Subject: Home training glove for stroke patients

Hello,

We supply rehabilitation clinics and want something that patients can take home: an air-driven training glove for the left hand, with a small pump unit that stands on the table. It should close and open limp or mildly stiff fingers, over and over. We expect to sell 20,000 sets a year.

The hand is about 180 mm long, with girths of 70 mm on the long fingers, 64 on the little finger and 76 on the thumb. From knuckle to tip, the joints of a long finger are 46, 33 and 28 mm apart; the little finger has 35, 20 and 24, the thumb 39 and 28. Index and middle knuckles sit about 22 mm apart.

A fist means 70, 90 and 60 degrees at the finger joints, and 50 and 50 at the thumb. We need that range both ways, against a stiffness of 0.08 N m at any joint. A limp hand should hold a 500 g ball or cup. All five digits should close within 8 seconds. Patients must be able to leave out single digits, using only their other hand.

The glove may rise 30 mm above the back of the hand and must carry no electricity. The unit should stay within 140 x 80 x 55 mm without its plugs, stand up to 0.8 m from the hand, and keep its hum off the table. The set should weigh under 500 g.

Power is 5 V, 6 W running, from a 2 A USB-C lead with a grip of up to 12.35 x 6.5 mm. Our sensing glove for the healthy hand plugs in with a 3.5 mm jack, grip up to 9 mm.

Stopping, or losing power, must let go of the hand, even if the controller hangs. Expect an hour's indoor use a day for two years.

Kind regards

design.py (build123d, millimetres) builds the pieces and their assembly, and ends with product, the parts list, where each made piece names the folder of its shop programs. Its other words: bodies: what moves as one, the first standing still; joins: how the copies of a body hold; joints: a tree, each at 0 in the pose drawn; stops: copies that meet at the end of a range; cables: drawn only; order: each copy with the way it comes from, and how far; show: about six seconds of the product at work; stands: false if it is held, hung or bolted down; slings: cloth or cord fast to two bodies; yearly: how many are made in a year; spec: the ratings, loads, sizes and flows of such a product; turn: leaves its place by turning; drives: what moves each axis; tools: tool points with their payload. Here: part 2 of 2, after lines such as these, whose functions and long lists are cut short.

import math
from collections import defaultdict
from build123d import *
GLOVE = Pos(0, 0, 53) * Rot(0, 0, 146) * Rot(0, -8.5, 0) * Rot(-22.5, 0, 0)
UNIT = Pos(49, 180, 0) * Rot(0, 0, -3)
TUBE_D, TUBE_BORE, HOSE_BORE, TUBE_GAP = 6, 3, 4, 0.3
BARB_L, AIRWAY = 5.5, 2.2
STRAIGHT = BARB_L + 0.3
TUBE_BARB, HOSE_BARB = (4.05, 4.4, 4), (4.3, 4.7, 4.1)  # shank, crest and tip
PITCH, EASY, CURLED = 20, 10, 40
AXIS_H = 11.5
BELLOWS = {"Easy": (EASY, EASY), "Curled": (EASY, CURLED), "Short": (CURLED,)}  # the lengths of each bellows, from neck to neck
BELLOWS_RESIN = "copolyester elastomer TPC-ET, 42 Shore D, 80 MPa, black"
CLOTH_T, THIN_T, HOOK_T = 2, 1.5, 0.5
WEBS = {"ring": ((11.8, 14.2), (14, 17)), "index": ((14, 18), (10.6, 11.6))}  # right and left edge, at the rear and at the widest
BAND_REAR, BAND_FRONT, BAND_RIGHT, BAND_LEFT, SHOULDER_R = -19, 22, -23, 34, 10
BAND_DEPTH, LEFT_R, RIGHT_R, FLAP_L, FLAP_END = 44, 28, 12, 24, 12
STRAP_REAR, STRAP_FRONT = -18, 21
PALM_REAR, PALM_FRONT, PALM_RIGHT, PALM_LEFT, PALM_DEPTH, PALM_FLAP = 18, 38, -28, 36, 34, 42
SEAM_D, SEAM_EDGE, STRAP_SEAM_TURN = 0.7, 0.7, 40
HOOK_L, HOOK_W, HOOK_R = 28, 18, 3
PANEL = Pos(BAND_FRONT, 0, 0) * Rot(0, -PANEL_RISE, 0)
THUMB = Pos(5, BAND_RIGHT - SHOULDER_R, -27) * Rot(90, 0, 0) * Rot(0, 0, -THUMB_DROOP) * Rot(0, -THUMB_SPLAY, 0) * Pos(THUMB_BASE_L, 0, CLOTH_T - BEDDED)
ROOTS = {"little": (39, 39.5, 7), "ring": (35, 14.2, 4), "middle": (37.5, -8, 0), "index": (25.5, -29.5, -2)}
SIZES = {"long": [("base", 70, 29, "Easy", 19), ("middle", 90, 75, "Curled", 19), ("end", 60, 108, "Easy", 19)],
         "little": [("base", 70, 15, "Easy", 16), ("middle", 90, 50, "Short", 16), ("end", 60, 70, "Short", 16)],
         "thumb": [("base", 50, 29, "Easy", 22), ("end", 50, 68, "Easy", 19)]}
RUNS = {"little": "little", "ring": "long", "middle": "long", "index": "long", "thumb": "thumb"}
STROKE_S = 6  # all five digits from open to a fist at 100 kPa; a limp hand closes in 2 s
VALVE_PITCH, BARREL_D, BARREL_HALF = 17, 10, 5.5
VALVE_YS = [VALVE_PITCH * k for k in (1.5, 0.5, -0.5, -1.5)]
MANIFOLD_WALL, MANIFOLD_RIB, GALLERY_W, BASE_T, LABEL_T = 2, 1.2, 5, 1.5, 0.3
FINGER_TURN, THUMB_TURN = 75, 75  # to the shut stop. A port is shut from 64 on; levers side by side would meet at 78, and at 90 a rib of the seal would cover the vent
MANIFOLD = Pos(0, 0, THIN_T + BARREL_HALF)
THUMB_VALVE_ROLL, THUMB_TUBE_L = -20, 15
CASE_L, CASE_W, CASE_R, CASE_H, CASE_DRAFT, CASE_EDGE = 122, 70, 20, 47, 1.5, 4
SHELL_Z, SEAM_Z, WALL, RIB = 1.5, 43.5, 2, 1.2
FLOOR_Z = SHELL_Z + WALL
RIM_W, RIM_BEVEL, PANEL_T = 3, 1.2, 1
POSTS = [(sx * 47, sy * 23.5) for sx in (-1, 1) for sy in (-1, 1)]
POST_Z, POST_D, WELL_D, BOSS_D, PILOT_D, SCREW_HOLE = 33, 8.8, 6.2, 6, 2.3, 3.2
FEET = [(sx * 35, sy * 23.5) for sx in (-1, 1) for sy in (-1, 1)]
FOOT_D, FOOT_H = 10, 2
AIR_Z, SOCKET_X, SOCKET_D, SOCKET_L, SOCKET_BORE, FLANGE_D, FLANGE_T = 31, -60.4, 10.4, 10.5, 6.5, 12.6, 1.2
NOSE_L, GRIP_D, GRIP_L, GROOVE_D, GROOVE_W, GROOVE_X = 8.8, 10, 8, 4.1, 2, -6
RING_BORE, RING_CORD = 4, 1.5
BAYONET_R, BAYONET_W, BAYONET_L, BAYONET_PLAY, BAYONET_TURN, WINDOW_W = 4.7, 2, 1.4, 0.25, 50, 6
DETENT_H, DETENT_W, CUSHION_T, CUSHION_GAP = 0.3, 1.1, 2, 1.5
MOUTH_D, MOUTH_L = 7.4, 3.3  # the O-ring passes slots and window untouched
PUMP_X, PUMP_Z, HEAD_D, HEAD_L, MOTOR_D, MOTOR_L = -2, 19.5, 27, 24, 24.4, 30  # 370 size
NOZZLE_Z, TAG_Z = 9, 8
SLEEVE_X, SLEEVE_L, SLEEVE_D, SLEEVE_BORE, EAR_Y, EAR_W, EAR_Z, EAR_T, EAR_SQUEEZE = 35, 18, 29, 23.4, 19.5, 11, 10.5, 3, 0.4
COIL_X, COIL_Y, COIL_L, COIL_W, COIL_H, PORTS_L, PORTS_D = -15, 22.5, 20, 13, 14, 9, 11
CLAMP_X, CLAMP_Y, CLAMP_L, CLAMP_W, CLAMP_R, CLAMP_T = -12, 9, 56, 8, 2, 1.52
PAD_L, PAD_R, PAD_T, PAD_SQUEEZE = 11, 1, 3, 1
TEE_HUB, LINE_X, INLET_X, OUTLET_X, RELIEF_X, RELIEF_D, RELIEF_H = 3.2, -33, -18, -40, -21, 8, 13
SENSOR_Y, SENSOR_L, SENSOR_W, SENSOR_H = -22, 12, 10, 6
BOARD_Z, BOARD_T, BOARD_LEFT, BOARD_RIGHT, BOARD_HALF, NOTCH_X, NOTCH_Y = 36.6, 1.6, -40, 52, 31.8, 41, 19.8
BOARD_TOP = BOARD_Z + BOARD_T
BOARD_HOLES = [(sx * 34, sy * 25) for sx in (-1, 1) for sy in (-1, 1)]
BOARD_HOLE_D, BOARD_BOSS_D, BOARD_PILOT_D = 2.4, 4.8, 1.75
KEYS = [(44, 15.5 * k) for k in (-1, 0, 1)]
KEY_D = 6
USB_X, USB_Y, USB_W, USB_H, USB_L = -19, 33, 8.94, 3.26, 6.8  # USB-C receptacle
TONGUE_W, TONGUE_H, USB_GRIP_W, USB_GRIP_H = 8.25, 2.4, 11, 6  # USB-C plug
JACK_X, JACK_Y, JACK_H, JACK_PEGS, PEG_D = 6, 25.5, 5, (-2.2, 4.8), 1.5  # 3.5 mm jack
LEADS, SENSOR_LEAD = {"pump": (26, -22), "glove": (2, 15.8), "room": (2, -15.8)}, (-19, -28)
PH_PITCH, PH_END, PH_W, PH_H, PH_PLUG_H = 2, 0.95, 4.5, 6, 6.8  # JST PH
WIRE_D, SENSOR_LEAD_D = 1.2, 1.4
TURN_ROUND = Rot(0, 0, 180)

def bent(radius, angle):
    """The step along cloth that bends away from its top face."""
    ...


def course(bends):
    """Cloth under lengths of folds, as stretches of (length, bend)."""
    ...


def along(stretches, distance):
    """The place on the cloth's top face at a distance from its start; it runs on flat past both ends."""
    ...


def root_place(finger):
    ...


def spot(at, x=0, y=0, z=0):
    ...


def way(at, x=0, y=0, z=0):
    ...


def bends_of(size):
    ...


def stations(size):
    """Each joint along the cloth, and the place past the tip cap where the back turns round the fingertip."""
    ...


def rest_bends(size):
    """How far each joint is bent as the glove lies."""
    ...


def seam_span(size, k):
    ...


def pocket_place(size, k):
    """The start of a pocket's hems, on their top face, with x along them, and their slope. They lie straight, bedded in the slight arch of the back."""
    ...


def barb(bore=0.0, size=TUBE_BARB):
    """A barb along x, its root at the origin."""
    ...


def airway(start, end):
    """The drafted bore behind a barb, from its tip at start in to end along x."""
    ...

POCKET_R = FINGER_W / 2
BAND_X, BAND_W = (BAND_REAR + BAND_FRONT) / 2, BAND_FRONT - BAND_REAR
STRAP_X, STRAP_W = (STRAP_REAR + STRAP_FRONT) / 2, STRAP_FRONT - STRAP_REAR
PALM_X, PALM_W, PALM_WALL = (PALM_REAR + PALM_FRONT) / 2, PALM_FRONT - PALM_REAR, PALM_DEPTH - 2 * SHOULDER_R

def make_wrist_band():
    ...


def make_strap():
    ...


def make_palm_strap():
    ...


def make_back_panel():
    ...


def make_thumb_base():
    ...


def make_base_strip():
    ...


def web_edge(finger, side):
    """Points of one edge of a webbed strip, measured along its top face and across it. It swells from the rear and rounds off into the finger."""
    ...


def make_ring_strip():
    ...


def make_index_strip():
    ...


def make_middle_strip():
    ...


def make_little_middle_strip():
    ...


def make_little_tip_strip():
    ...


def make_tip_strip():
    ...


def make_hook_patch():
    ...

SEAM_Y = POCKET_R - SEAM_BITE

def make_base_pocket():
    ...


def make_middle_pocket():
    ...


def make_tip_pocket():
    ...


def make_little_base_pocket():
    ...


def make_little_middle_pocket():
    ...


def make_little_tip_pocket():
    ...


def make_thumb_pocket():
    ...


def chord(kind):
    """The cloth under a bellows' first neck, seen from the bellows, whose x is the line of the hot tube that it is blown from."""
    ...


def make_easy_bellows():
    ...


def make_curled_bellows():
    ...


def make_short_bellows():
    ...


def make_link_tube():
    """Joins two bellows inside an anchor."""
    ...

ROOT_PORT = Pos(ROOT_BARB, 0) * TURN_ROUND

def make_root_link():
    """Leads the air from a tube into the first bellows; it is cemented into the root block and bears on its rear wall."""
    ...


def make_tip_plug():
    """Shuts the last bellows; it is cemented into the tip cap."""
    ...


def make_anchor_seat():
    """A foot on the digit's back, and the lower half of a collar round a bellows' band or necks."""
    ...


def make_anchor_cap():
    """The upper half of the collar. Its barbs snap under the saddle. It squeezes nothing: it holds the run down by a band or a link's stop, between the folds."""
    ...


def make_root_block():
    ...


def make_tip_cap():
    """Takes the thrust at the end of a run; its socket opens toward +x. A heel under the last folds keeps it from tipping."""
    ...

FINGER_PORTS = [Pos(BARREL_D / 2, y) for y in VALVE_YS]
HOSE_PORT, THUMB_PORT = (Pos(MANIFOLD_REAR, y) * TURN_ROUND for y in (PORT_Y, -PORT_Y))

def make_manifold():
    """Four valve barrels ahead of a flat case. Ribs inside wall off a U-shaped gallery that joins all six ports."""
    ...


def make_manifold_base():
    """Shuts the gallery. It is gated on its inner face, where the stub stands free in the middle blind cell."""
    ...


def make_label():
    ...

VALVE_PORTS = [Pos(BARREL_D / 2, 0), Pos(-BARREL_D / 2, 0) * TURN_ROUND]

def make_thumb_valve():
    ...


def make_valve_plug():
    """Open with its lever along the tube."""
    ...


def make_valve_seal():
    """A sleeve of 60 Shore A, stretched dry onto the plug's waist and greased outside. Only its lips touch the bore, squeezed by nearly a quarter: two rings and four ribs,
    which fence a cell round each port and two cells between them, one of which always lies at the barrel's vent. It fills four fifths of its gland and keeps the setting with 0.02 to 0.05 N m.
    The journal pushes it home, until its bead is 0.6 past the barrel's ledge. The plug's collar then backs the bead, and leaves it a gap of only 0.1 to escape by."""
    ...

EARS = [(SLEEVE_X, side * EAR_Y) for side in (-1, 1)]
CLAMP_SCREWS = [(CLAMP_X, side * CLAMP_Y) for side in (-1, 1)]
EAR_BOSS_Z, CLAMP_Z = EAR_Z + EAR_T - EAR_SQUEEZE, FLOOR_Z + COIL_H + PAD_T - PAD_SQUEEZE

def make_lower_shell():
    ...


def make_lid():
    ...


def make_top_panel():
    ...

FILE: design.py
SOCKET_PORT, SOCKET_FLOOR = Pos(SOCKET_L, 0), NOSE_L + 2 * BAYONET_PLAY - FLANGE_T


def socket_bore():
    """With the two slots by which the plug's lugs pass the flange."""
    with BuildPart() as part:
        with BuildSketch():
            Polygon((-FLANGE_T, 0), (SOCKET_FLOOR, 0), (SOCKET_FLOOR, SOCKET_BORE / 2 - 0.04), (MOUTH_L + 1.1 - FLANGE_T, SOCKET_BORE / 2),
                    (MOUTH_L - FLANGE_T, MOUTH_D / 2), (0.3 - FLANGE_T, MOUTH_D / 2 + 0.03), (-FLANGE_T, MOUTH_D / 2 + 0.3), align=None)
        revolve(axis=Axis.X)
        with BuildSketch(Plane.YZ):
            Rectangle(BAYONET_W + 2 * BAYONET_PLAY, 2 * (BAYONET_R + BAYONET_PLAY), rotation=-BAYONET_TURN / 2)
        extrude(amount=-FLANGE_T)
    return part.part


def make_air_socket():
    """A bayonet socket, cemented into the end wall; x = 0 is the back of its flange.
    The lugs turn clockwise in a window behind the flange, and click over a ridge there."""
    nipple, passage, bore = barb(), airway(BARB_L, SOCKET_FLOOR - SOCKET_L), socket_bore()
    with BuildPart() as part:
        with BuildSketch():
            Polygon((-FLANGE_T, 0), (SOCKET_L, 0), (SOCKET_L, TUBE_D / 2), (SOCKET_L - 1.8, SOCKET_D / 2 - 0.1), (0, SOCKET_D / 2), (0, FLANGE_D / 2),
                    (0.4 - FLANGE_T, FLANGE_D / 2), (-FLANGE_T, FLANGE_D / 2 - 0.4), align=None)
        revolve(axis=Axis.X)
        with BuildSketch():
            Rectangle(BAYONET_L + 2 * BAYONET_PLAY, WINDOW_W, align=(Align.MIN, Align.CENTER))
            Polygon((0, -DETENT_W / 2), (DETENT_H, -0.1), (DETENT_H, 0.1), (0, DETENT_W / 2), align=None, mode=Mode.SUBTRACT)
        extrude(amount=FLANGE_D / 2, both=True, mode=Mode.SUBTRACT)
        add(bore, mode=Mode.SUBTRACT)
        with Locations(SOCKET_PORT):
            add(nipple)
            add(passage, mode=Mode.SUBTRACT)
    return part.part


def make_hose_plug():
    """x = 0 is the socket's face; the nose, with its two lugs and its O-ring, points to -x."""
    nose, nipple, passage = SOCKET_BORE / 2 - 0.15, barb(size=HOSE_BARB), airway(BARB_L, -GRIP_L)
    pilot, nose_way = MOUTH_D / 2 - 0.15, airway(-NOSE_L, 0)
    with BuildPart() as part:
        with BuildSketch():
            Polygon((-NOSE_L, 0), (GRIP_L, 0), (GRIP_L, TUBE_D / 2), (GRIP_L - 1, GRIP_D / 2), ((GRIP_L + CUSHION_GAP) / 2, GRIP_D / 2 - 0.8),
                    (CUSHION_GAP + 1, GRIP_D / 2), (CUSHION_GAP + 0.05, GRIP_D / 2), (CUSHION_GAP, pilot),
                    (0.3 - MOUTH_L, pilot), (-0.6 - MOUTH_L, nose),
                    (GROOVE_X + GROOVE_W / 2 + 0.05, nose), (GROOVE_X + GROOVE_W / 2, GROOVE_D / 2), (GROOVE_X - GROOVE_W / 2, GROOVE_D / 2),
                    (GROOVE_X - GROOVE_W / 2 - 0.05, nose), (0.7 - NOSE_L, nose), (-NOSE_L, nose - 0.5), align=None)
        revolve(axis=Axis.X)
        with Locations((-FLANGE_T - 0.02, 0)):
            Box(BAYONET_L, BAYONET_W, 2 * BAYONET_R, align=(Align.MAX, Align.CENTER, Align.CENTER))
        with Locations((GRIP_L, 0)):
            add(nipple)
            add(passage, mode=Mode.SUBTRACT)
        add(nose_way, mode=Mode.SUBTRACT)
    return part.part


def make_pump_sleeve():
    """Grips the pump's motor and keeps its hum off the shell; the origin is on the motor's axis."""
    ear = EAR_Z - PUMP_Z
    with BuildPart() as part:
        with BuildSketch(Plane.YZ):
            Circle(SLEEVE_D / 2)
            Rectangle(SLEEVE_D, -ear, align=(Align.CENTER, Align.MAX))
            Rectangle(10, PUMP_Z - FLOOR_Z, align=(Align.CENTER, Align.MAX))
        extrude(amount=SLEEVE_L / 2, both=True)
        with BuildSketch(Plane.XY.offset(ear)):
            SlotOverall(2 * EAR_Y + EAR_W, EAR_W, rotation=90)
            with Locations((0, -EAR_Y), (0, EAR_Y)):
                Circle(BOSS_D / 2 + 0.1, mode=Mode.SUBTRACT)
        extrude(amount=EAR_T)
        Cylinder(SLEEVE_BORE / 2, SLEEVE_L, rotation=(0, 90, 0), mode=Mode.SUBTRACT)
    return part.part


def make_valve_clamp():
    with BuildPart() as part:
        with BuildSketch():
            RectangleRounded(CLAMP_W, CLAMP_L, CLAMP_R)
            with Locations((0, -CLAMP_Y), (0, CLAMP_Y)):
                Circle(SCREW_HOLE / 2, mode=Mode.SUBTRACT)
        extrude(amount=CLAMP_T)
    return part.part


def make_valve_pad():
    """Foam under each end of the clamp, squeezed by a third."""
    with BuildPart() as part:
        with BuildSketch():
            RectangleRounded(CLAMP_W, PAD_L, PAD_R)
        extrude(amount=PAD_T)
    return part.part


BOARD_OUTLINE = [(BOARD_LEFT, -BOARD_HALF), (NOTCH_X, -BOARD_HALF), (NOTCH_X, -NOTCH_Y), (BOARD_RIGHT, -NOTCH_Y),
                 (BOARD_RIGHT, NOTCH_Y), (NOTCH_X, NOTCH_Y), (NOTCH_X, BOARD_HALF), (BOARD_LEFT, BOARD_HALF)]
BOARD_CORNER = 1.5


def make_board():
    with BuildPart() as part:
        with BuildSketch() as outline:
            Polygon(*BOARD_OUTLINE, align=None)
            fillet(outline.vertices(), BOARD_CORNER)
            with Locations(*BOARD_HOLES):
                Circle(BOARD_HOLE_D / 2, mode=Mode.SUBTRACT)
            with Locations(*[(JACK_X, JACK_Y + y) for y in JACK_PEGS]):
                Circle(PEG_D / 2, mode=Mode.SUBTRACT)
        extrude(amount=BOARD_T)
    return part.part


# ---------------------------------------------------------------- bought parts

PUMP_OUT, PUMP_IN = (Pos(0, 0, side * NOZZLE_Z) * TURN_ROUND for side in (-1, 1))
TAG_X = HEAD_L + MOTOR_L + 1.5


def make_pump():
    """Diaphragm head and brushed motor along x, the nozzles at x = 0."""
    nipple = barb(AIRWAY)
    with BuildPart() as part:
        with BuildSketch():
            Polygon((0, 0), (HEAD_L + MOTOR_L + 1.5, 0), (HEAD_L + MOTOR_L + 1.5, 3.2), (HEAD_L + MOTOR_L, 3.2), (HEAD_L + MOTOR_L, MOTOR_D / 2 - 0.8),
                    (HEAD_L + MOTOR_L - 0.8, MOTOR_D / 2), (HEAD_L, MOTOR_D / 2), (HEAD_L, HEAD_D / 2), (1, HEAD_D / 2), (0, HEAD_D / 2 - 1), align=None)
        revolve(axis=Axis.X)
        with Locations(PUMP_OUT, PUMP_IN):
            add(nipple)
        with Locations((TAG_X - 0.5, 0, TAG_Z), (TAG_X - 0.5, 0, -TAG_Z)):
            Box(3, 0.5, 2)
    return part.part


SHUT_PORT, COMMON_PORT, OPEN_PORT = Pos(-PORTS_L, 0) * TURN_ROUND, Pos(-PORTS_L / 2, 0, PORTS_D / 2) * Rot(0, -90, 0), Pos(COIL_L, 0)


def make_solenoid_valve():
    """Three ways: the common port on top, the normally shut one ahead, the normally open one behind the coil."""
    nipple = barb(AIRWAY)
    with BuildPart() as part:
        Box(COIL_L, COIL_W, COIL_H, align=(Align.MIN, Align.CENTER, Align.CENTER))
        with Locations((COIL_L / 2, 0)):
            Box(COIL_L - 2.4, COIL_W, COIL_H - 2.4, mode=Mode.SUBTRACT)
            Cylinder(COIL_H / 2 - 1.5, COIL_L - 2.4, rotation=(0, 90, 0))
        with Locations((-PORTS_L / 2, 0)):
            Box(PORTS_L, PORTS_D, PORTS_D)
        with Locations(COMMON_PORT, SHUT_PORT, OPEN_PORT):
            add(nipple)
    return part.part


TEE_PORTS = {side: Rot(0, 0, 90 * side) * Pos(TEE_HUB, 0) for side in (-1, 0, 1)}
RELIEF_PORTS = [Pos(RELIEF_D / 2, 0), Pos(-RELIEF_D / 2, 0) * TURN_ROUND]


def make_tee_fitting():
    nipple = barb(AIRWAY)
    with BuildPart() as part:
        Box(2 * TEE_HUB, 2 * TEE_HUB, 5)
        with Locations(*TEE_PORTS.values()):
            add(nipple)
        Cylinder(AIRWAY / 2, 2 * TEE_HUB, rotation=(90, 0, 0), mode=Mode.SUBTRACT)
        Cylinder(AIRWAY / 2, TEE_HUB, rotation=(0, 90, 0), align=(Align.CENTER, Align.CENTER, Align.MIN), mode=Mode.SUBTRACT)
    return part.part


def make_relief_valve():
    """The air runs through it along x; its sprung poppet blows off through the cap above."""
    nipple = barb(AIRWAY)
    with BuildPart() as part:
        with Locations((0, 0, -TUBE_D / 2)):
            Cylinder(RELIEF_D / 2, RELIEF_H, align=(Align.CENTER, Align.CENTER, Align.MIN))
        with Locations(*RELIEF_PORTS):
            add(nipple)
        Cylinder(AIRWAY / 2, RELIEF_D, rotation=(0, 90, 0), mode=Mode.SUBTRACT)
        with Locations((0, 0, RELIEF_H - TUBE_D / 2)):
            Hole(AIRWAY / 2, 2)
    return part.part


SENSOR_PORT = Pos(-SENSOR_L / 2, 0) * TURN_ROUND


def make_pressure_sensor():
    nipple = barb(AIRWAY)
    with BuildPart() as part:
        Box(SENSOR_L, SENSOR_W, SENSOR_H)
        with Locations(SENSOR_PORT):
            add(nipple)
    return part.part


SPRING_L = CASE_H - PANEL_T - BOARD_TOP


def make_touch_spring():
    with BuildPart() as part:
        with BuildSketch():
            Circle(KEY_D / 2)
            Circle(KEY_D / 2 - 0.4, mode=Mode.SUBTRACT)
        extrude(amount=SPRING_L)
    return part.part


def ph_socket(poles):
    """Hangs under the board, with a keyway in one wall."""
    length = poles * PH_PITCH + 2 * PH_END
    with BuildPart() as part:
        Box(length, PH_W, PH_H, align=(Align.CENTER, Align.CENTER, Align.MAX))
        with BuildSketch(Plane.XY.offset(-PH_H)):
            Rectangle(length - 1, PH_W - 1)
            Rectangle(1.6, PH_W / 2, align=(Align.CENTER, Align.MIN))
        extrude(amount=PH_H - 1.5, mode=Mode.SUBTRACT)
    return part.part


def ph_plug(poles):
    length = poles * PH_PITCH + 2 * PH_END
    with BuildPart() as part:
        with BuildSketch(Plane.XY.offset(-1.5)):
            Rectangle(length - 0.96, PH_W - 0.96)
            Rectangle(1.4, PH_W / 2, align=(Align.CENTER, Align.MIN))
        extrude(amount=-PH_PLUG_H)
        with Locations((0, 0, -1.5 - PH_PLUG_H)):
            Box(length, PH_W, 0.8, align=(Align.CENTER, Align.CENTER, Align.MIN))
    return part.part


def make_lead_socket():
    return ph_socket(2)


def make_lead_plug():
    return ph_plug(2)


def make_sensor_socket():
    return ph_socket(3)


def make_sensor_plug():
    return ph_plug(3)


def make_power_socket():
    """Its mouth is at y = 0 and faces +y."""
    with BuildPart() as part:
        with BuildSketch(Plane.XZ):
            RectangleRounded(USB_W, USB_H, 1.2)
        extrude(amount=USB_L)
        with BuildSketch(Plane.XZ):
            SlotOverall(TONGUE_W - 0.04, TONGUE_H - 0.04)
        extrude(amount=USB_L - 0.6, mode=Mode.SUBTRACT)
    return part.part


USB_GRIP_L, USB_TAIL, USB_A_L, CORD_D = 17, 6, 20, 3


def make_power_plug():
    with BuildPart() as part:
        with BuildSketch(Plane.XZ.offset(-0.4)):
            SlotOverall(TONGUE_W, TONGUE_H)
        extrude(amount=USB_L - 0.2)
        with BuildSketch(Plane.XZ.offset(-0.4)):
            SlotOverall(USB_GRIP_W, USB_GRIP_H)
        extrude(amount=0.4 - USB_GRIP_L)
        with BuildSketch(Plane.XZ.offset(-USB_GRIP_L)):
            Circle(CORD_D / 2 + 1)
        extrude(amount=-USB_TAIL, taper=5)
    return part.part


def make_supply_plug():
    """USB-A, lying on the table; the cord leaves its tail at the origin toward -x."""
    with BuildPart() as part:
        with BuildSketch(Plane.YZ):
            Circle(CORD_D / 2 + 0.6)
        extrude(amount=USB_TAIL, taper=-5)
        with BuildSketch(Plane.YZ.offset(USB_TAIL)):
            RectangleRounded(15, 7, 2.5)
        extrude(amount=USB_A_L)
        with BuildSketch(Plane.YZ.offset(USB_TAIL + USB_A_L)):
            Rectangle(12, 4.5)
            with Locations((0, 1)):
                Rectangle(11.4, 1.9, mode=Mode.SUBTRACT)
        extrude(amount=12)
    return part.part


def tapping_screw(d, length, head_d, head_h):
    with BuildPart() as part:
        with BuildSketch(Plane.XZ):
            Polygon((0, -length), (d / 10, -length), (d / 2, 0.8 * d - length), (d / 2, 0), (head_d / 2, 0), (head_d / 2, 0.58 * head_h), (head_d / 3, head_h), (0, head_h), align=None)
        revolve(axis=Axis.Z)
        with BuildSketch(Plane.XY.offset(head_h)):
            Rectangle(d, d / 5)
            Rectangle(d / 5, d)
        extrude(amount=-head_h / 2, mode=Mode.SUBTRACT)
    return part.part


def make_case_screw():
    return tapping_screw(2.9, 9.5, 5.5, 2.4)


def make_board_screw():
    return tapping_screw(2.2, 6.5, 4.2, 1.8)


WASHER_D, WASHER_T = 9, 0.8


def make_washer():
    with BuildPart() as part:
        with BuildSketch():
            Circle(WASHER_D / 2)
            Circle(SCREW_HOLE / 2, mode=Mode.SUBTRACT)
        extrude(amount=WASHER_T)
    return part.part


def make_foot():
    with BuildPart() as part:
        Cone(0.42 * FOOT_D, FOOT_D / 2, FOOT_H, align=(Align.CENTER, Align.CENTER, Align.MAX))
    return part.part


def make_o_ring():
    with BuildPart() as part:
        Torus((RING_BORE + RING_CORD) / 2, RING_CORD / 2)
    return part.part


def make_plug_cushion():
    """Squeezed by a quarter under the hose plug's shoulder, it holds the lugs behind the socket's ridge with 4 N."""
    with BuildPart() as part:
        with BuildSketch(Plane.YZ.offset((CUSHION_GAP - CUSHION_T) / 2)):
            Circle(GRIP_D / 2)
            Circle(MOUTH_D / 2 - 0.2, mode=Mode.SUBTRACT)
        extrude(amount=CUSHION_T)
    return part.part


def make_tube(start, end, lead_in=None, via=(), lead_out=None, bore=TUBE_BORE):
    """A cut length of tube, about its first barb. It runs on straight off each barb by its lead, and rounds each corner as widely as it can."""
    to_start = start.inverse()
    far = to_start * end
    first, last = Vector(STRAIGHT, 0, 0), Vector(spot(far, STRAIGHT))
    quarter = (last - first).length / 4
    corners = [first, Vector(STRAIGHT + (lead_in or quarter), 0, 0), *[Vector(spot(to_start * Pos(p))) for p in via], Vector(spot(far, STRAIGHT + (lead_out or quarter))), last]
    with BuildPart() as part:
        with BuildLine():
            here = Vector(TUBE_GAP, 0, 0)
            if abs(last.Y) + abs(last.Z) > 0.01:
                legs = [b - a for a, b in zip(corners, corners[1:])]
                tangents = [0, *[math.tan(math.radians(a.get_angle(b)) / 2) for a, b in zip(legs, legs[1:])], 0]
                radii = [(leg.length - 0.1) / (a + b) for leg, a, b in zip(legs, tangents, tangents[1:])]
                for k, corner in enumerate(corners[1:-1], 1):
                    reach = min(radii[k - 1], radii[k]) * tangents[k]
                    arc_start = corner - legs[k - 1].normalized() * reach
                    Line(here, arc_start)
                    here = corner + legs[k].normalized() * reach
                    TangentArc(arc_start, here, tangent=legs[k - 1])
            Line(here, spot(far, TUBE_GAP))
        with BuildSketch(Plane.YZ.offset(TUBE_GAP)):
            Circle(TUBE_D / 2)
            Circle(bore / 2, mode=Mode.SUBTRACT)
        sweep()
    return part.part


# ---------------------------------------------------------------- where the copies lie, what holds them and how they move

places, bodies = defaultdict(list), defaultdict(list, hand=[])
joins, joints, stops, slings, drives, tools = [], [], [], [], [], []


def put(piece, at, body="hand"):
    places[piece].append(at)
    copy = f"{piece}-{len(places[piece])}"
    bodies[body].append(copy)
    return copy


def step(copies, direction, travel):
    return {"put": [copies] if isinstance(copies, str) else copies, "from": direction, "travel": travel}


put("Wrist band", GLOVE)
put("Back panel", GLOVE * PANEL)
put("Thumb base", GLOVE * THUMB)
put("Strap", GLOVE * Pos(0, 0, THIN_T))
palm_at = GLOVE * PANEL * Pos(0, 0, -CLOTH_T)
put("Palm strap", palm_at)
FLAP_Y = BAND_RIGHT - SHOULDER_R + RIGHT_R + HOOK_W / 2 + 7
put("Hook patch", GLOVE * Pos(BAND_X, FLAP_Y, CLOTH_T - BAND_DEPTH))
put("Hook patch", GLOVE * Pos(STRAP_X, FLAP_Y, -BAND_DEPTH - HOOK_T))
put("Hook patch", palm_at * Pos(PALM_X, (PALM_RIGHT + PALM_LEFT) / 2, THIN_T - PALM_DEPTH) * Rot(0, 0, 90))
joins += [["Wrist band-1", other, "sew"] for other in ("Back panel-1", "Thumb base-1", "Strap-1", "Hook patch-1")]
joins += [["Strap-1", "Hook patch-2", "sew"], ["Back panel-1", "Palm strap-1", "sew"], ["Palm strap-1", "Hook patch-3", "sew"]]

# The strip and pocket at each joint of the three sizes of digit
CLOTHS = {"long": [("Base strip", "Base pocket"), ("Middle strip", "Middle pocket"), ("Tip strip", "Tip pocket")],
          "little": [("Base strip", "Little base pocket"), ("Little middle strip", "Little middle pocket"), ("Little tip strip", "Little tip pocket")],
          "thumb": [("Base strip", "Thumb pocket"), ("Tip strip", "Tip pocket")]}

# A run thrusts with 14 N at 100 kPa and pulls with 7 N at -50 kPa, 23 from the wearer's joints, which are its hinges. Nothing in the back resists stretching but the cloth:
# a fist adds 33 to the path over the knuckles, and the back gives that with 6 to 8 N, so the fingertip stays in its pocket, open or closed.
# The tip pocket is bare rubber inside. The thrust cocks it on the finger with 11 N at each end, so it locks from a friction of 0.65 on and doesn't slide off a stiff finger.
# A length of folds has 0.5 N/mm. It would squirm at 200 kPa as it rests and at 145 drawn out; the relief valve opens at 105.
# Less the spring of folds and cloth, a long finger closes with 0.2 N m up to 120 degrees in all, and with 0.1 at 180; a limp one reaches 210.
# Straight, it still opens with 0.12 N m, the little finger with 0.11 and the thumb with 0.15. Vented, each falls back to the hand's resting curve.
RATED, PEAK = {"long": 0.12, "little": 0.09, "thumb": 0.15}, 0.2

root_places = {finger: GLOVE * PANEL * root_place(finger) for finger in ROOTS} | {"thumb": GLOVE * THUMB}
sewing, pocketing, run_groups, run_steps, root_links, fingertips = [], [], [], [], {}, {}
for digit, size in RUNS.items():
    root, stretches, body, far = root_places[digit], course(bends_of(size)), "hand", 0
    strip, trough = "Thumb base-1" if digit == "thumb" else "Back panel-1", None
    holder, link = put("Root block", root), put("Root link", root * Pos(0, 0, AXIS_H))
    root_links[digit] = link
    joins += [[holder, link, "glue"], [holder, strip, "glue"]]
    chain, root_step, anchors = [{"put": [link]}], step(holder, way(root, -1), 30), []
    for k, ((name, full, hinge, kind, _), (back, palm), rest) in enumerate(zip(SIZES[size], CLOTHS[size], rest_bends(size))):
        before, body, strip_before = body, f"{digit} {name}", strip
        at, band, seam, over = (root * along(stretches, x) for x in (far, far + PITCH, hinge // PITCH * PITCH, hinge))
        folds = put(f"{kind} bellows", at * chord(kind).inverse(), before)
        strip = put(f"{digit.capitalize()} strip" if k == 0 and digit in WEBS else back, seam, body)
        joins += [[folds, link, "glue"], [folds, link, "snap"], [strip, strip_before, "sew"]]
        chain.append(step(folds, way(at, 1), 10))
        behind = hinge > far + PITCH  # the band between its two lengths lies behind the joint
        if not behind:
            joins.append([holder, strip, "glue"])
        if len(BELLOWS[kind]) == 2:
            holder, cap = (put(piece, band, before if behind else body) for piece in ("Anchor seat", "Anchor cap"))
            joins += [[cap, holder, "snap"], [holder, strip, "glue"]] + [[holder, strip_before, "glue"]] * behind
            anchors.append((holder, cap, way(band, z=1)))
        if trough:
            joins.append([trough, strip, "sew"])
            slings.append([trough, before, body])
        hems = root * pocket_place(size, k)[0]
        trough = put(palm, hems, body)
        joins.append([trough, strip, "sew"])
        sewing.append(step(strip, way(seam, z=1), 10))
        pocketing.append(step(trough, way(hems, z=-1), 25))
        joints.append({"name": body, "type": "hinge", "on": before, "moves": body, "at": spot(over), "axis": way(at, y=1),
                       "range": [-rest, full - rest], "flexes": folds, "lifted": True})
        drives.append({"joint": body, "by": [folds, strip], "rated": RATED[size], "peak": PEAK, "speed": round(full / STROKE_S)})
        slings.append([strip, before, body])
        far += PITCH * len(BELLOWS[kind])
        after = root * along(stretches, far)
        if k == len(SIZES[size]) - 1:
            link, holder = put("Tip plug", after * Pos(0, 0, AXIS_H) * TURN_ROUND, body), put("Tip cap", after * TURN_ROUND, body)
            joins.append([holder, link, "glue"])
            tools.append({"on": holder, "at": spot(after, 0, 0, -CLOTH_T), "payload_kg": 0.1})
            fingertips[digit] = spot(after, -1, 0, AXIS_H)
        else:
            link, holder, cap = put("Link tube", after * Pos(0, 0, AXIS_H), body), put("Anchor seat", after, body), put("Anchor cap", after, body)
            joins.append([cap, holder, "snap"])
            anchors.append((holder, cap, way(after, z=1)))
        joins += [[folds, link, "glue"], [folds, link, "snap"], [holder, strip, "glue"]]
        chain.append(step(link, way(after, 1), 10))
    run_groups.append({"group": f"{digit} run", "steps": [*chain, root_step]})
    # The glove is sewn complete, and drawn over a hand form. The seats are bonded on; the run, cured and tested for leaks, is laid into them, capped, and bonded down at both ends.
    run_steps += [*[step(seat, up, 10) for seat, _, up in anchors], step(f"@{digit} run", way(root * along(stretches, far / 2), z=1), 60),
                  *[step(cap, up, 22) for _, cap, up in anchors], step(holder, way(after, 1), 20)]

# The manifold is cemented shut and bonded to the strap; the thumb valve hangs in line with the thumb's root.
manifold_at = GLOVE * MANIFOLD
root_ports = {digit: at * Pos(0, 0, AXIS_H) * ROOT_PORT for digit, at in root_places.items()}
thumb_valve_at = root_ports["thumb"] * Pos(THUMB_TUBE_L + BARREL_D / 2, 0) * TURN_ROUND * Rot(THUMB_VALVE_ROLL, 0, 0)
put("Manifold", manifold_at)
put("Manifold base", manifold_at * Pos(0, 0, -BARREL_HALF))
put("Label", manifold_at * Pos(0, 0, BARREL_HALF - LABEL_T))
put("Thumb valve", thumb_valve_at)
joins += [["Manifold-1", "Manifold base-1", "glue"], ["Manifold base-1", "Strap-1", "glue"], ["Manifold-1", "Label-1", "glue"]]
plug_groups, SHUT = [], dict.fromkeys(ROOTS, FINGER_TURN) | {"thumb": THUMB_TURN}
for digit, at, housing in [*zip(ROOTS, [manifold_at * Pos(0, y) for y in VALVE_YS], ["Manifold-1"] * 4), ("thumb", thumb_valve_at, "Thumb valve-1")]:
    name = f"{digit} valve"
    plug, seal = put("Valve plug", at, name), put("Valve seal", at, name)
    plug_groups.append({"group": f"{digit} plug", "steps": [{"put": [plug]}, step(seal, way(at, z=-1), 12)]})
    joints.append({"name": name, "type": "hinge", "on": "hand", "moves": name, "at": spot(at), "axis": way(at, z=-1), "range": [0, SHUT[digit]], "holds_by": [seal, housing]})
    stops += [{"joint": name, "at": end, "between": [plug, housing]} for end in (0, SHUT[digit])]

COIL_Z = FLOOR_Z + COIL_H / 2
socket_at, pump_at, relief_at = UNIT * Pos(SOCKET_X, 0, AIR_Z), UNIT * Pos(PUMP_X, 0, PUMP_Z), UNIT * Pos(RELIEF_X, 0, COIL_Z)
plug_at, sensor_at = socket_at * Pos(-FLANGE_T, 0) * Rot(BAYONET_TURN / 2, 0, 0) * TURN_ROUND, UNIT * Pos(LINE_X, SENSOR_Y, AIR_Z) * Rot(0, 0, -90)
outlet_at, inlet_at, line_at = UNIT * Pos(OUTLET_X, 0, COIL_Z), UNIT * Pos(INLET_X, 0, PUMP_Z + NOZZLE_Z), UNIT * Pos(LINE_X, 0, AIR_Z) * TURN_ROUND
VALVE_SIDES = {"Glove": 1, "Room": -1}
solenoid_at = {name: UNIT * Pos(COIL_X, side * COIL_Y, COIL_Z) for name, side in VALVE_SIDES.items()}
usb_at, supply_at = UNIT * Pos(USB_X, USB_Y, BOARD_TOP + USB_H / 2), Pos(46, 329, 3.5) * Rot(0, 0, 128)
for piece in ("Lower shell", "Lid"):
    put(piece, UNIT)
put("Top panel", UNIT * Pos(0, 0, CASE_H - PANEL_T))
put("Air socket", socket_at)
put("Hose plug", plug_at)
put("O-ring", plug_at * Pos(GROOVE_X, 0) * Rot(0, 90, 0))
put("Plug cushion", plug_at)
put("Pump", pump_at)
put("Pump sleeve", UNIT * Pos(SLEEVE_X, 0, PUMP_Z))
solenoids = {name: put("Solenoid valve", at) for name, at in solenoid_at.items()}
put("Valve clamp", UNIT * Pos(CLAMP_X, 0, CLAMP_Z))
pads = [put("Valve pad", UNIT * Pos(CLAMP_X, side * (COIL_Y - 1), CLAMP_Z - PAD_T)) for side in (-1, 1)]
outlet_tee, inlet_tee, line_tee = (put("Tee fitting", at) for at in (outlet_at, inlet_at, line_at))
put("Relief valve", relief_at)
put("Board", UNIT * Pos(0, 0, BOARD_Z))
put("Pressure sensor", sensor_at)
put("Power socket", usb_at)
put("Power plug", usb_at)
put("Supply plug", supply_at)
touch_springs = [put("Touch spring", UNIT * Pos(x, y, BOARD_TOP)) for x, y in KEYS]
lead_sockets, lead_plugs = ([put(f"Lead {half}", UNIT * Pos(x, y, BOARD_Z) * Rot(0, 0, 90)) for x, y in LEADS.values()] + [put(f"Sensor {half}", UNIT * Pos(*SENSOR_LEAD, BOARD_Z))]
                            for half in ("socket", "plug"))
washers = [put("Washer", UNIT * Pos(x, y, EAR_BOSS_Z)) for x, y in EARS]
pump_screws = [put("Case screw", UNIT * Pos(x, y, EAR_BOSS_Z + WASHER_T)) for x, y in EARS]
clamp_screws = [put("Case screw", UNIT * Pos(x, y, CLAMP_Z + CLAMP_T)) for x, y in CLAMP_SCREWS]
case_screws = [put("Case screw", UNIT * Pos(x, y, POST_Z - WALL) * Rot(180, 0, 0)) for x, y in POSTS]
board_screws = [put("Board screw", UNIT * Pos(x, y, BOARD_Z) * Rot(180, 0, 0)) for x, y in BOARD_HOLES]
feet = [put("Foot", UNIT * Pos(x, y, FOOT_H)) for x, y in FEET]
joins += [["Lid-1", "Top panel-1", "glue"], ["Lower shell-1", "Air socket-1", "glue"], ["Air socket-1", "O-ring-1", "press"], ["Hose plug-1", "O-ring-1", "press"],
          ["Hose plug-1", "Plug cushion-1", "press"], ["Air socket-1", "Hose plug-1", "snap"], ["Pump sleeve-1", "Pump-1", "press"]]
joins += [["Board-1", part, "solder"] for part in ("Power socket-1", *touch_springs, *lead_sockets)]
joins += [["Lower shell-1", foot, "glue"] for foot in feet] + [["Valve clamp-1", pad, "glue"] for pad in pads]
joins += [["Power socket-1", "Power plug-1", "press"]] + [[socket, plug, "press"] for socket, plug in zip(lead_sockets, lead_plugs)]

# Each tube, held on its barbs by its own stretch: the copy and barb at each end, then its lead, its corners, its lead at the far end and its bore.
# The common port of one solenoid valve leads to the glove, that of the other to the room. Both open ports meet at the pump's inlet, both shut ports at its outlet.
# The glove valve alone, energised, closes the hand; the room valve alone opens it. With both at rest the glove is open to the room through the inlet tee,
# past the pump: a stop or a loss of power lets out pressure and vacuum alike. The relief valve limits the pressure, whatever the controller does.
ON_TABLE = TUBE_D / 2 + 0.2
HOSE_PATH = [(-75, 189, 19), (-122, 160, ON_TABLE), (-154, 108, ON_TABLE), (-163, 55, ON_TABLE), (-149, 6, ON_TABLE), (-114, -27, ON_TABLE),
             (-69, -49, ON_TABLE), (-15, -66, ON_TABLE), (38, -96, ON_TABLE)]
HOSE_LOOP = [(110, -108, ON_TABLE), (200, -100, ON_TABLE), (238, -160, ON_TABLE), (180, -208, ON_TABLE), (108, -150, 12)]  # to a length of 1 m
U_LEAD = NOZZLE_Z
TUBES = {f"{finger.capitalize()} tube": ("Manifold-1", manifold_at * port, root_links[finger], root_ports[finger]) for finger, port in zip(ROOTS, FINGER_PORTS)} | {
    "Thumb tube": ("Thumb valve-1", thumb_valve_at * VALVE_PORTS[0], root_links["thumb"], root_ports["thumb"]),
    "Thumb loop": ("Manifold-1", manifold_at * THUMB_PORT, "Thumb valve-1", thumb_valve_at * VALVE_PORTS[1], 16, [spot(GLOVE, -63, -46, -20)], 6),
    "Hose": ("Hose plug-1", plug_at * Pos(GRIP_L, 0), "Manifold-1", manifold_at * HOSE_PORT, 14, HOSE_PATH + HOSE_LOOP, 45, HOSE_BORE),
    "Outlet tube": ("Pump-1", pump_at * PUMP_OUT, "Relief valve-1", relief_at * RELIEF_PORTS[0]),
    "Relief tube": ("Relief valve-1", relief_at * RELIEF_PORTS[1], outlet_tee, outlet_at * TEE_PORTS[0]),
    "Inlet tube": ("Pump-1", pump_at * PUMP_IN, inlet_tee, inlet_at * TEE_PORTS[0]),
    "Line tube": (solenoids["Glove"], solenoid_at["Glove"] * COMMON_PORT, line_tee, line_at * TEE_PORTS[-1], 7, [], 7),
    "Socket tube": ("Air socket-1", socket_at * SOCKET_PORT, line_tee, line_at * TEE_PORTS[0]),
    "Sensor tube": ("Pressure sensor-1", sensor_at * SENSOR_PORT, line_tee, line_at * TEE_PORTS[1]),
}
for name, side in VALVE_SIDES.items():
    at, inward = solenoid_at[name], COIL_Y - TEE_HUB - STRAIGHT
    TUBES[f"{name} pressure tube"] = (solenoids[name], at * SHUT_PORT, outlet_tee, outlet_at * TEE_PORTS[side], 6, [], 7)
    TUBES[f"{name} suction tube"] = (solenoids[name], at * OPEN_PORT, inlet_tee, inlet_at * TEE_PORTS[side], U_LEAD, [spot(at * OPEN_PORT, STRAIGHT + U_LEAD, 0, 2 * U_LEAD)], inward)
for name, (first, start, second, *_) in TUBES.items():
    copy = put(name, start)
    joins += [[copy, first, "press"], [copy, second, "press"]]


def copies(piece, shape):
    return [at * shape for at in places[piece]]


def tube(name):
    _, start, _, end, *course = TUBES[name]
    return start * make_tube(start, end, *course)


if __name__ == "__main__":
    assembly = Compound(children=[
        *copies("Wrist band", make_wrist_band()),  # Wrist band

        *copies("Back panel", make_back_panel()),  # Back panel
        *copies("Thumb base", make_thumb_base()),  # Thumb base
        *copies("Strap", make_strap()),  # Strap
        *copies("Palm strap", make_palm_strap()),  # Palm strap
        *copies("Hook patch", make_hook_patch()),  # Hook patch
        *copies("Base strip", make_base_strip()),  # Base strip
        *copies("Ring strip", make_ring_strip()),  # Ring strip
        *copies("Index strip", make_index_strip()),  # Index strip
        *copies("Middle strip", make_middle_strip()),  # Middle strip
        *copies("Little middle strip", make_little_middle_strip()),  # Little middle strip
        *copies("Tip strip", make_tip_strip()),  # Tip strip
        *copies("Little tip strip", make_little_tip_strip()),  # Little tip strip
        *copies("Base pocket", make_base_pocket()),  # Base pocket
        *copies("Middle pocket", make_middle_pocket()),  # Middle pocket
        *copies("Tip pocket", make_tip_pocket()),  # Tip pocket
        *copies("Little base pocket", make_little_base_pocket()),  # Little base pocket
        *copies("Little middle pocket", make_little_middle_pocket()),  # Little middle pocket
        *copies("Little tip pocket", make_little_tip_pocket()),  # Little tip pocket
        *copies("Thumb pocket", make_thumb_pocket()),  # Thumb pocket
        *copies("Easy bellows", make_easy_bellows()),  # Easy bellows
        *copies("Curled bellows", make_curled_bellows()),  # Curled bellows
        *copies("Short bellows", make_short_bellows()),  # Short bellows
        *copies("Link tube", make_link_tube()),  # Link tube
        *copies("Root link", make_root_link()),  # Root link
        *copies("Tip plug", make_tip_plug()),  # Tip plug
        *copies("Anchor seat", make_anchor_seat()),  # Anchor seat
        *copies("Anchor cap", make_anchor_cap()),  # Anchor cap
        *copies("Root block", make_root_block()),  # Root block
        *copies("Tip cap", make_tip_cap()),  # Tip cap
        *copies("Manifold", make_manifold()),  # Manifold
        *copies("Manifold base", make_manifold_base()),  # Manifold base
        *copies("Label", make_label()),  # Label
        *copies("Thumb valve", make_thumb_valve()),  # Thumb valve
        *copies("Valve plug", make_valve_plug()),  # Valve plug
        *copies("Valve seal", make_valve_seal()),  # Valve seal
        tube("Little tube"),  # Little tube-1
        tube("Ring tube"),  # Ring tube-1
        tube("Middle tube"),  # Middle tube-1
        tube("Index tube"),  # Index tube-1
        tube("Thumb tube"),  # Thumb tube-1
        tube("Thumb loop"),  # Thumb loop-1
        tube("Hose"),  # Hose-1
        *copies("Hose plug", make_hose_plug()),  # Hose plug
        *copies("O-ring", make_o_ring()),  # O-ring
        *copies("Plug cushion", make_plug_cushion()),  # Plug cushion
        *copies("Lower shell", make_lower_shell()),  # Lower shell
        *copies("Lid", make_lid()),  # Lid
        *copies("Top panel", make_top_panel()),  # Top panel
        *copies("Air socket", make_air_socket()),  # Air socket
        *copies("Pump", make_pump()),  # Pump
        *copies("Pump sleeve", make_pump_sleeve()),  # Pump sleeve
        *copies("Solenoid valve", make_solenoid_valve()),  # Solenoid valve
        *copies("Valve clamp", make_valve_clamp()),  # Valve clamp
        *copies("Valve pad", make_valve_pad()),  # Valve pad
        *copies("Tee fitting", make_tee_fitting()),  # Tee fitting
        *copies("Relief valve", make_relief_valve()),  # Relief valve
        tube("Outlet tube"),  # Outlet tube-1
        tube("Inlet tube"),  # Inlet tube-1
        tube("Relief tube"),  # Relief tube-1
        tube("Glove pressure tube"),  # Glove pressure tube-1
        tube("Room pressure tube"),  # Room pressure tube-1
        tube("Glove suction tube"),  # Glove suction tube-1
        tube("Room suction tube"),  # Room suction tube-1
        tube("Line tube"),  # Line tube-1
        tube("Socket tube"),  # Socket tube-1
        tube("Sensor tube"),  # Sensor tube-1
        *copies("Board", make_board()),  # Board
        *copies("Pressure sensor", make_pressure_sensor()),  # Pressure sensor
        *copies("Touch spring", make_touch_spring()),  # Touch spring
        *copies("Lead socket", make_lead_socket()),  # Lead socket
        *copies("Lead plug", make_lead_plug()),  # Lead plug
        *copies("Sensor socket", make_sensor_socket()),  # Sensor socket
        *copies("Sensor plug", make_sensor_plug()),  # Sensor plug
        *copies("Power socket", make_power_socket()),  # Power socket
        *copies("Power plug", make_power_plug()),  # Power plug
        *copies("Supply plug", make_supply_plug()),  # Supply plug
        *copies("Case screw", make_case_screw()),  # Case screw
        *copies("Board screw", make_board_screw()),  # Board screw
        *copies("Washer", make_washer()),  # Washer
        *copies("Foot", make_foot()),  # Foot
    ])


def made(piece, material, finish, **words):
    return {piece: {"folder": piece.lower().replace(" ", "_"), "material": material, "finish": finish, **words}}


def wire(colour, *points, d=WIRE_D):
    return {"d": d, "finish": f"{colour} plastic", "through": [["hand", spot(UNIT, *at), way(UNIT, *heading)] for at, heading in points]}


def thread(digit, points):
    """Stitching on a digit's back, through points that are measured along it and across it."""
    size, through = RUNS[digit], []
    for far, y in reversed(points):
        at = root_places[digit] * along(course(bends_of(size)), far)
        body = ["hand", *(f"{digit} {name}" for name, _, hinge, *_ in SIZES[size] if hinge <= far)][-1]
        through.append([body, spot(at, y=y), way(at, -1)])
    return {"d": SEAM_D, "finish": BLUE_THREAD, "through": through}


def overlock(digit, side):
    """The binding along one edge of a digit's back and round its web. It carries no load."""
    web = [(PITCH + far, y - side * SEAM_EDGE) for far, y in web_edge(digit, side)[:-1:2]] if digit in WEBS else []
    first = 3 * PITCH if web else PITCH
    return thread(digit, web + [(far, side * (POCKET_R - SEAM_EDGE)) for far in range(first, stations(RUNS[digit])[-1], PITCH // 4)])


def pocket_seam(digit, k, side):
    first, last = seam_span(RUNS[digit], k)
    return thread(digit, [(first + (last - first) * n / 4, side * SEAM_Y) for n in range(5)])


def strap_seam():
    """The top stitching across the strap's left shoulder, which holds it to the wrist band."""
    at = GLOVE * Pos(0, BAND_LEFT, THIN_T) * Rot(0, 0, 90) * bent(SHOULDER_R + THIN_T, STRAP_SEAM_TURN)
    return {"d": SEAM_D, "finish": BLACK_CLOTH, "through": [["hand", spot(at, y=-x), way(at, y=-1)] for x in (STRAP_REAR + SEAM_EDGE, STRAP_FRONT - SEAM_EDGE)]}


def flow(digit):
    return {"of": "air", "bar": 1, "in": spot(socket_at, 1), "out": fingertips[digit], "open": {f"{digit} valve": 0}, "shut": {f"{digit} valve": SHUT[digit]}, "bore": 2}


def posture(digits, *bends):
    """Joint values that bend these digits so far from straight."""
    return {f"{digit} {joint[0]}": bend - rest for digit in digits for joint, rest, bend in zip(SIZES[RUNS[digit]], rest_bends(RUNS[digit]), bends)}


def threaded(*names):
    return [{"put": [f"{name}-1"], "in_place": "threaded"} for name in names]


BLACK, BLACK_CLOTH, BLUE_CLOTH, BLUE_THREAD = "#17181b plastic", "#141518 fabric", "#0f62d8 fabric", "#0b49a8 fabric"
UP, DOWN, BACK_UP = (0, 0, 1), (0, 0, -1), way(GLOVE, z=1)
PLUG_Z = BOARD_Z - 1.5 - PH_PLUG_H
AHEAD, BACK = (1, 0, 0), (-1, 0, 0)
# Each lead lies in a loop, so that the lid lifts 30 mm before its plugs are pulled.
wires = [wire("grey", ((LINE_X - SENSOR_W / 2, SENSOR_Y + 4, AIR_Z), BACK), ((-43, -14, 27), (0, 0.6, -1)), ((-39, -11, 20), AHEAD), ((-31, -17, 19), (0.5, -1, 0)),
              ((-26, -27, 20.5), (1, -0.5, 0.2)), ((*SENSOR_LEAD, PLUG_Z), UP), d=SENSOR_LEAD_D)]
for pole, colour in ((-1, "red"), (1, "black")):
    for name, side in VALVE_SIDES.items():
        x, y = LEADS[name.lower()]
        y += pole * PH_PITCH / 2
        wires.append(wire(colour, ((x, y, PLUG_Z), DOWN), ((x + 4.3, y, 24), AHEAD), ((20, y, 24), AHEAD), ((24.3, y, 19.7), DOWN), ((20, y, 15.4), BACK),
                          ((COIL_X + COIL_L, y + side * 2.2, 15.4), BACK)))
    x, y = LEADS["pump"]
    y, wall_y = y + pole * PH_PITCH / 2, pole * PH_PITCH / 2 - 28.5
    wires.append(wire(colour, ((x, y, PLUG_Z), DOWN), ((x - 4, wall_y, 24.3), BACK), ((14, wall_y, 24.3), BACK), ((10, wall_y, 20.3), DOWN), ((14, wall_y, 16.3), AHEAD),
                      ((x, wall_y, 17.5), (1, 0.2, 0.1)), ((SLEEVE_X, y, 19.5), (1, 0.7, 0.1)), ((SLEEVE_X + 9, -16.5 + pole * 0.5, PUMP_Z + 1 + 1.5 * pole), (1, 0.2, 0)),
                      ((PUMP_X + TAG_X - 1, -12.5, PUMP_Z + pole * 5), (0.6, 1, 0.4 * pole)), ((PUMP_X + TAG_X, -0.25, PUMP_Z + pole * TAG_Z), (0, 1, 0))))
cord = {"d": CORD_D, "finish": "white plastic", "through": [["hand", at, heading] for at, heading in (
    (spot(usb_at, y=USB_GRIP_L + USB_TAIL), way(usb_at, y=1)), ((54, 259, 27), (1, 0.3, -0.4)), ((90, 261, 20), AHEAD), ((121, 271, 30), (1, 0.7, 0.9)), ((129, 292, 56), (-0.1, 0.7, 1)),
    ((104, 336, 90), (-0.7, 1, 0.3)), ((48, 395, 92), (-0.7, 1, -0.2)), ((-14, 478, 54), (-0.6, 0.7, -0.6)), ((-39, 505, 18), (0, 0.3, -1)), ((-15, 514, CORD_D / 2), (1, 0.2, 0)),
    ((65, 524, CORD_D / 2), AHEAD), ((144, 493, CORD_D / 2), (0.7, -1, 0)), ((154, 419, CORD_D / 2), (-0.2, -1, 0)), ((117, 355, CORD_D / 2), (-1, -1, 0)),
    ((72, 320, CORD_D / 2), (-1, -0.3, 0)), (spot(supply_at), way(supply_at, 1)))]}

product = {
    "name": "Hand function training glove with pump unit",
    "yearly": 20000,
    "pieces": {
        **made("Wrist band", "fabric", BLACK_CLOTH), **made("Back panel", "fabric", BLACK_CLOTH), **made("Thumb base", "fabric", BLACK_CLOTH),
        **made("Strap", "fabric", BLUE_CLOTH), **made("Palm strap", "fabric", BLACK_CLOTH), **made("Hook patch", "fabric", BLACK_CLOTH),
        **made("Ring strip", "fabric", BLUE_CLOTH, flexible=True), **made("Index strip", "fabric", BLUE_CLOTH, flexible=True),
        **{piece: words for row in CLOTHS.values() for strip, trough in row
           for piece, words in (made(strip, "fabric", BLUE_CLOTH, flexible=True) | made(trough, "fabric", BLUE_CLOTH)).items()},
        # The bellows' copolyester is the soft, blow-moulding kind: a thermoplastic elastomer, not the rigid one. Their folds are strained by 13% at most, and it springs back from 25%.
        **{piece: words for kind in BELLOWS for piece, words in made(f"{kind} bellows", "copolyester", BLACK, flexible=True, resin=BELLOWS_RESIN).items()},
        **made("Link tube", "ABS", BLACK), **made("Root link", "ABS", BLACK), **made("Tip plug", "ABS", BLACK), **made("Anchor seat", "ABS", BLACK), **made("Anchor cap", "ABS", BLACK),
        **made("Root block", "ABS", BLACK), **made("Tip cap", "ABS", BLACK),
        **made("Manifold", "ABS", BLACK), **made("Manifold base", "ABS", BLACK), **made("Label", "PC", "#0c0d10 plastic"),
        **made("Thumb valve", "ABS", BLACK), **made("Valve plug", "acetal (POM)", "white plastic"), **made("Valve seal", "rubber NBR", "black rubber"),
        **made("Hose plug", "acetal (POM)", BLACK), **made("Air socket", "ABS", BLACK),
        **made("Lower shell", "ABS", BLACK), **made("Lid", "ABS", BLACK), **made("Top panel", "PC", "#05080a plastic"),
        **made("Pump sleeve", "rubber EPDM", "black rubber"), **made("Valve clamp", "steel DC01", "zinc steel"), **made("Valve pad", "foam", "black rubber"),
        **made("Board", "FR4", "green plastic"),
        **{name: {"bought": "silicone tube 6 x 3, cut to length", "material": "silicone", "finish": "black rubber"} for name in TUBES if name != "Hose"},
        "Hose": {"bought": "soft polyurethane air hose 6 x 4, 1 m", "material": "TPU", "finish": BLACK},
        "O-ring": {"bought": "ORING 4x1.5", "material": "rubber NBR"},
        "Pump": {"bought": "diaphragm air pump 370, motor 5 V 3 W, 3 L/min, +120 / -60 kPa", "finish": "zinc steel", "grams": 62},
        "Solenoid valve": {"bought": "3/2 solenoid air valve 5 V 1.2 W, 150 kPa", "finish": "zinc steel", "grams": 17},
        "Tee fitting": {"bought": "barbed tee for 4 mm tube", "material": "PP", "finish": "white plastic"},
        "Relief valve": {"bought": "in-line relief valve for 4 mm tube, opens at 105 kPa", "material": "PP", "finish": "white plastic", "grams": 1.5},
        "Plug cushion": {"bought": "sponge rubber washer 7 x 10 x 2", "material": "foam", "finish": "black rubber"},
        "Pressure sensor": {"bought": "gauge pressure sensor 5 V, -100 to 200 kPa, with a three-core lead", "finish": "black plastic", "grams": 2},
        "Touch spring": {"bought": "touch key spring 6 x 10, tinned", "material": "spring steel", "finish": "zinc steel", "grams": 0.2},
        "Lead socket": {"bought": "JST PH socket, 2 poles, 2 A", "material": "PA6", "finish": "white plastic"},
        "Lead plug": {"bought": "JST PH plug, 2 poles, 2 A", "material": "PA6", "finish": "white plastic"},
        "Sensor socket": {"bought": "JST PH socket, 3 poles, 2 A", "material": "PA6", "finish": "white plastic"},
        "Sensor plug": {"bought": "JST PH plug, 3 poles, 2 A", "material": "PA6", "finish": "white plastic"},
        "Power socket": {"bought": "USB-C receptacle, 6 pins, 3 A", "finish": "stainless steel 304", "grams": 0.6},
        "Power plug": {"bought": "USB-C plug of a 5 V 2 A lead", "finish": "white plastic", "grams": 3},
        "Supply plug": {"bought": "USB-A plug of a 5 V 2 A lead", "finish": "white plastic", "grams": 5},
        "Case screw": {"bought": "TAPPING 2.9x9.5"}, "Board screw": {"bought": "TAPPING 2.2x6.5"},
        "Washer": {"bought": "large washer ISO 7093, 3.2 x 9 x 0.8", "material": "mild steel S235", "finish": "zinc steel"}, "Foot": {"bought": "FOOT 10x2"},
    },
    "bodies": dict(bodies), "joins": joins, "joints": joints, "stops": stops, "slings": slings, "drives": drives, "tools": tools,
    # Supply: a rail of 5 V, 2 A, from a USB adapter through the white lead, the USB-C socket J1 and the 1.5 A fuse F1. The drives take it through the switch Q4.
    # Pump, 0.6 A (1.3 A at start): transistor Q1, socket J3, red and black lead.
    # Glove and room valve, 0.24 A each and one at a time: Q2 and Q3, sockets J4 and J5, red and black leads.
    # Pressure sensor: socket J6, grey lead; a broken lead reads as overpressure.
    # It, the mirror jack J2 and two touch keys are inputs of the controller U1, whose program is left out
    # Touch rail: 3.3 V, under 1 mA, from the regulator U3 behind an RC filter; it feeds U2 alone.
    # Stop: the third key has a touch switch of its own, U2, which turns Q4 off without the controller. Pump and valves then drop out,
    # which vents each digit whose hand valve is open; a shut valve vents its digit by itself. The glove itself carries no wire.
    "cables": [*wires, cord, strap_seam(), *[overlock(digit, side) for digit in RUNS for side in (-1, 1)],
               *[pocket_seam(digit, k, side) for digit, size in RUNS.items() for k in range(len(SIZES[size])) for side in (-1, 1)]],
    "order": [
        *run_groups, *plug_groups,
        {"group": "manifold", "steps": [
            {"put": ["Manifold-1"]}, step("Manifold base-1", way(GLOVE, z=-1), 10), step("Label-1", BACK_UP, 10), *[step(f"@{finger} plug", BACK_UP, 20) for finger in ROOTS]]},
        {"group": "thumb valve", "steps": [{"put": ["Thumb valve-1"]}, step("@thumb plug", way(thumb_valve_at, z=1), 20)]},
        {"group": "glove", "steps": [
            {"put": ["Wrist band-1"]}, step("Hook patch-1", way(GLOVE, -1), 40), step("Thumb base-1", way(GLOVE, y=-1), 30), step("Back panel-1", way(GLOVE, 1, 0, 1), 40), *sewing, *pocketing,
            step("Palm strap-1", way(palm_at, z=-1), 20), step("Hook patch-3", way(palm_at, 1), 22), step("Hook patch-2", way(GLOVE, z=-1), 10), step("Strap-1", way(GLOVE, -1), 45),
            *run_steps, step("@manifold", BACK_UP, 40), step("@thumb valve", way(thumb_valve_at, z=1), 30),
            *threaded("Little tube", "Ring tube", "Middle tube", "Index tube", "Thumb tube", "Thumb loop")]},
        {"group": "pump", "steps": [{"put": ["Pump-1"]}, step("Pump sleeve-1", way(UNIT, 1), 35)]},
        {"group": "lid", "steps": [
            {"put": ["Board-1"]}, step(["Power socket-1", *touch_springs], UP, 10), step(lead_sockets, DOWN, 10),
            step("Lid-1", UP, 20), step(board_screws, DOWN, 15), step("Top panel-1", UP, 10), step(lead_plugs, DOWN, 12)]},
        {"group": "clamp", "steps": [{"put": ["Valve clamp-1"]}, step(pads, DOWN, 10)]},
        {"group": "plug", "steps": [{"put": ["Hose plug-1"]}, step("Plug cushion-1", way(UNIT, 1), 12), step("O-ring-1", way(UNIT, 1), 8)]},
        {"put": ["Lower shell-1"]}, step("Air socket-1", way(UNIT, -1), 25), step("@pump", UP, 50), step(washers, UP, 50), step(pump_screws, UP, 50),
        step(list(solenoids.values()), UP, 50), step(outlet_tee, UP, 50), step("Relief valve-1", UP, 50),
        *threaded("Outlet tube", "Relief tube", "Glove pressure tube", "Room pressure tube"), step("@clamp", UP, 50), step(clamp_screws, UP, 50),
        step([inlet_tee, line_tee], UP, 30), step("Pressure sensor-1", UP, 30),
        *threaded("Inlet tube", "Glove suction tube", "Room suction tube", "Line tube", "Socket tube", "Sensor tube"),
        step("@lid", UP, 30), step(case_screws, DOWN, 50), step(feet, DOWN, 10),
        step("@plug", way(UNIT, -1), 20) | {"turn": {"at": spot(socket_at), "axis": way(UNIT, 1), "angle": -BAYONET_TURN}},
        step("Power plug-1", way(UNIT, y=1), 15), step("Supply plug-1", UP, 10),
        step("@glove", UP, 60), *threaded("Hose"),
    ],
    "show": [
        {"move": posture(RUNS, 0, 0, 0), "seconds": 1.2},
        {"move": posture(ROOTS, 32, 44, 32) | posture(["thumb"], 20, 25), "seconds": 1.4},
        {"move": posture(RUNS, 0, 0, 0), "seconds": 1.4},
        {"move": {"index valve": FINGER_TURN, "thumb valve": THUMB_TURN}, "seconds": 0.4},
        {"move": posture(("ring", "middle"), 55, 75, 50) | posture(["little"], 50, 65, 45), "seconds": 1.6},
    ],
    "stands": False,  # the glove is worn; the pump unit stands on its four feet
    "spec": {"grams": 420, "volts": 5, "watts": 6, "flows": [flow(digit) for digit in RUNS]},
}
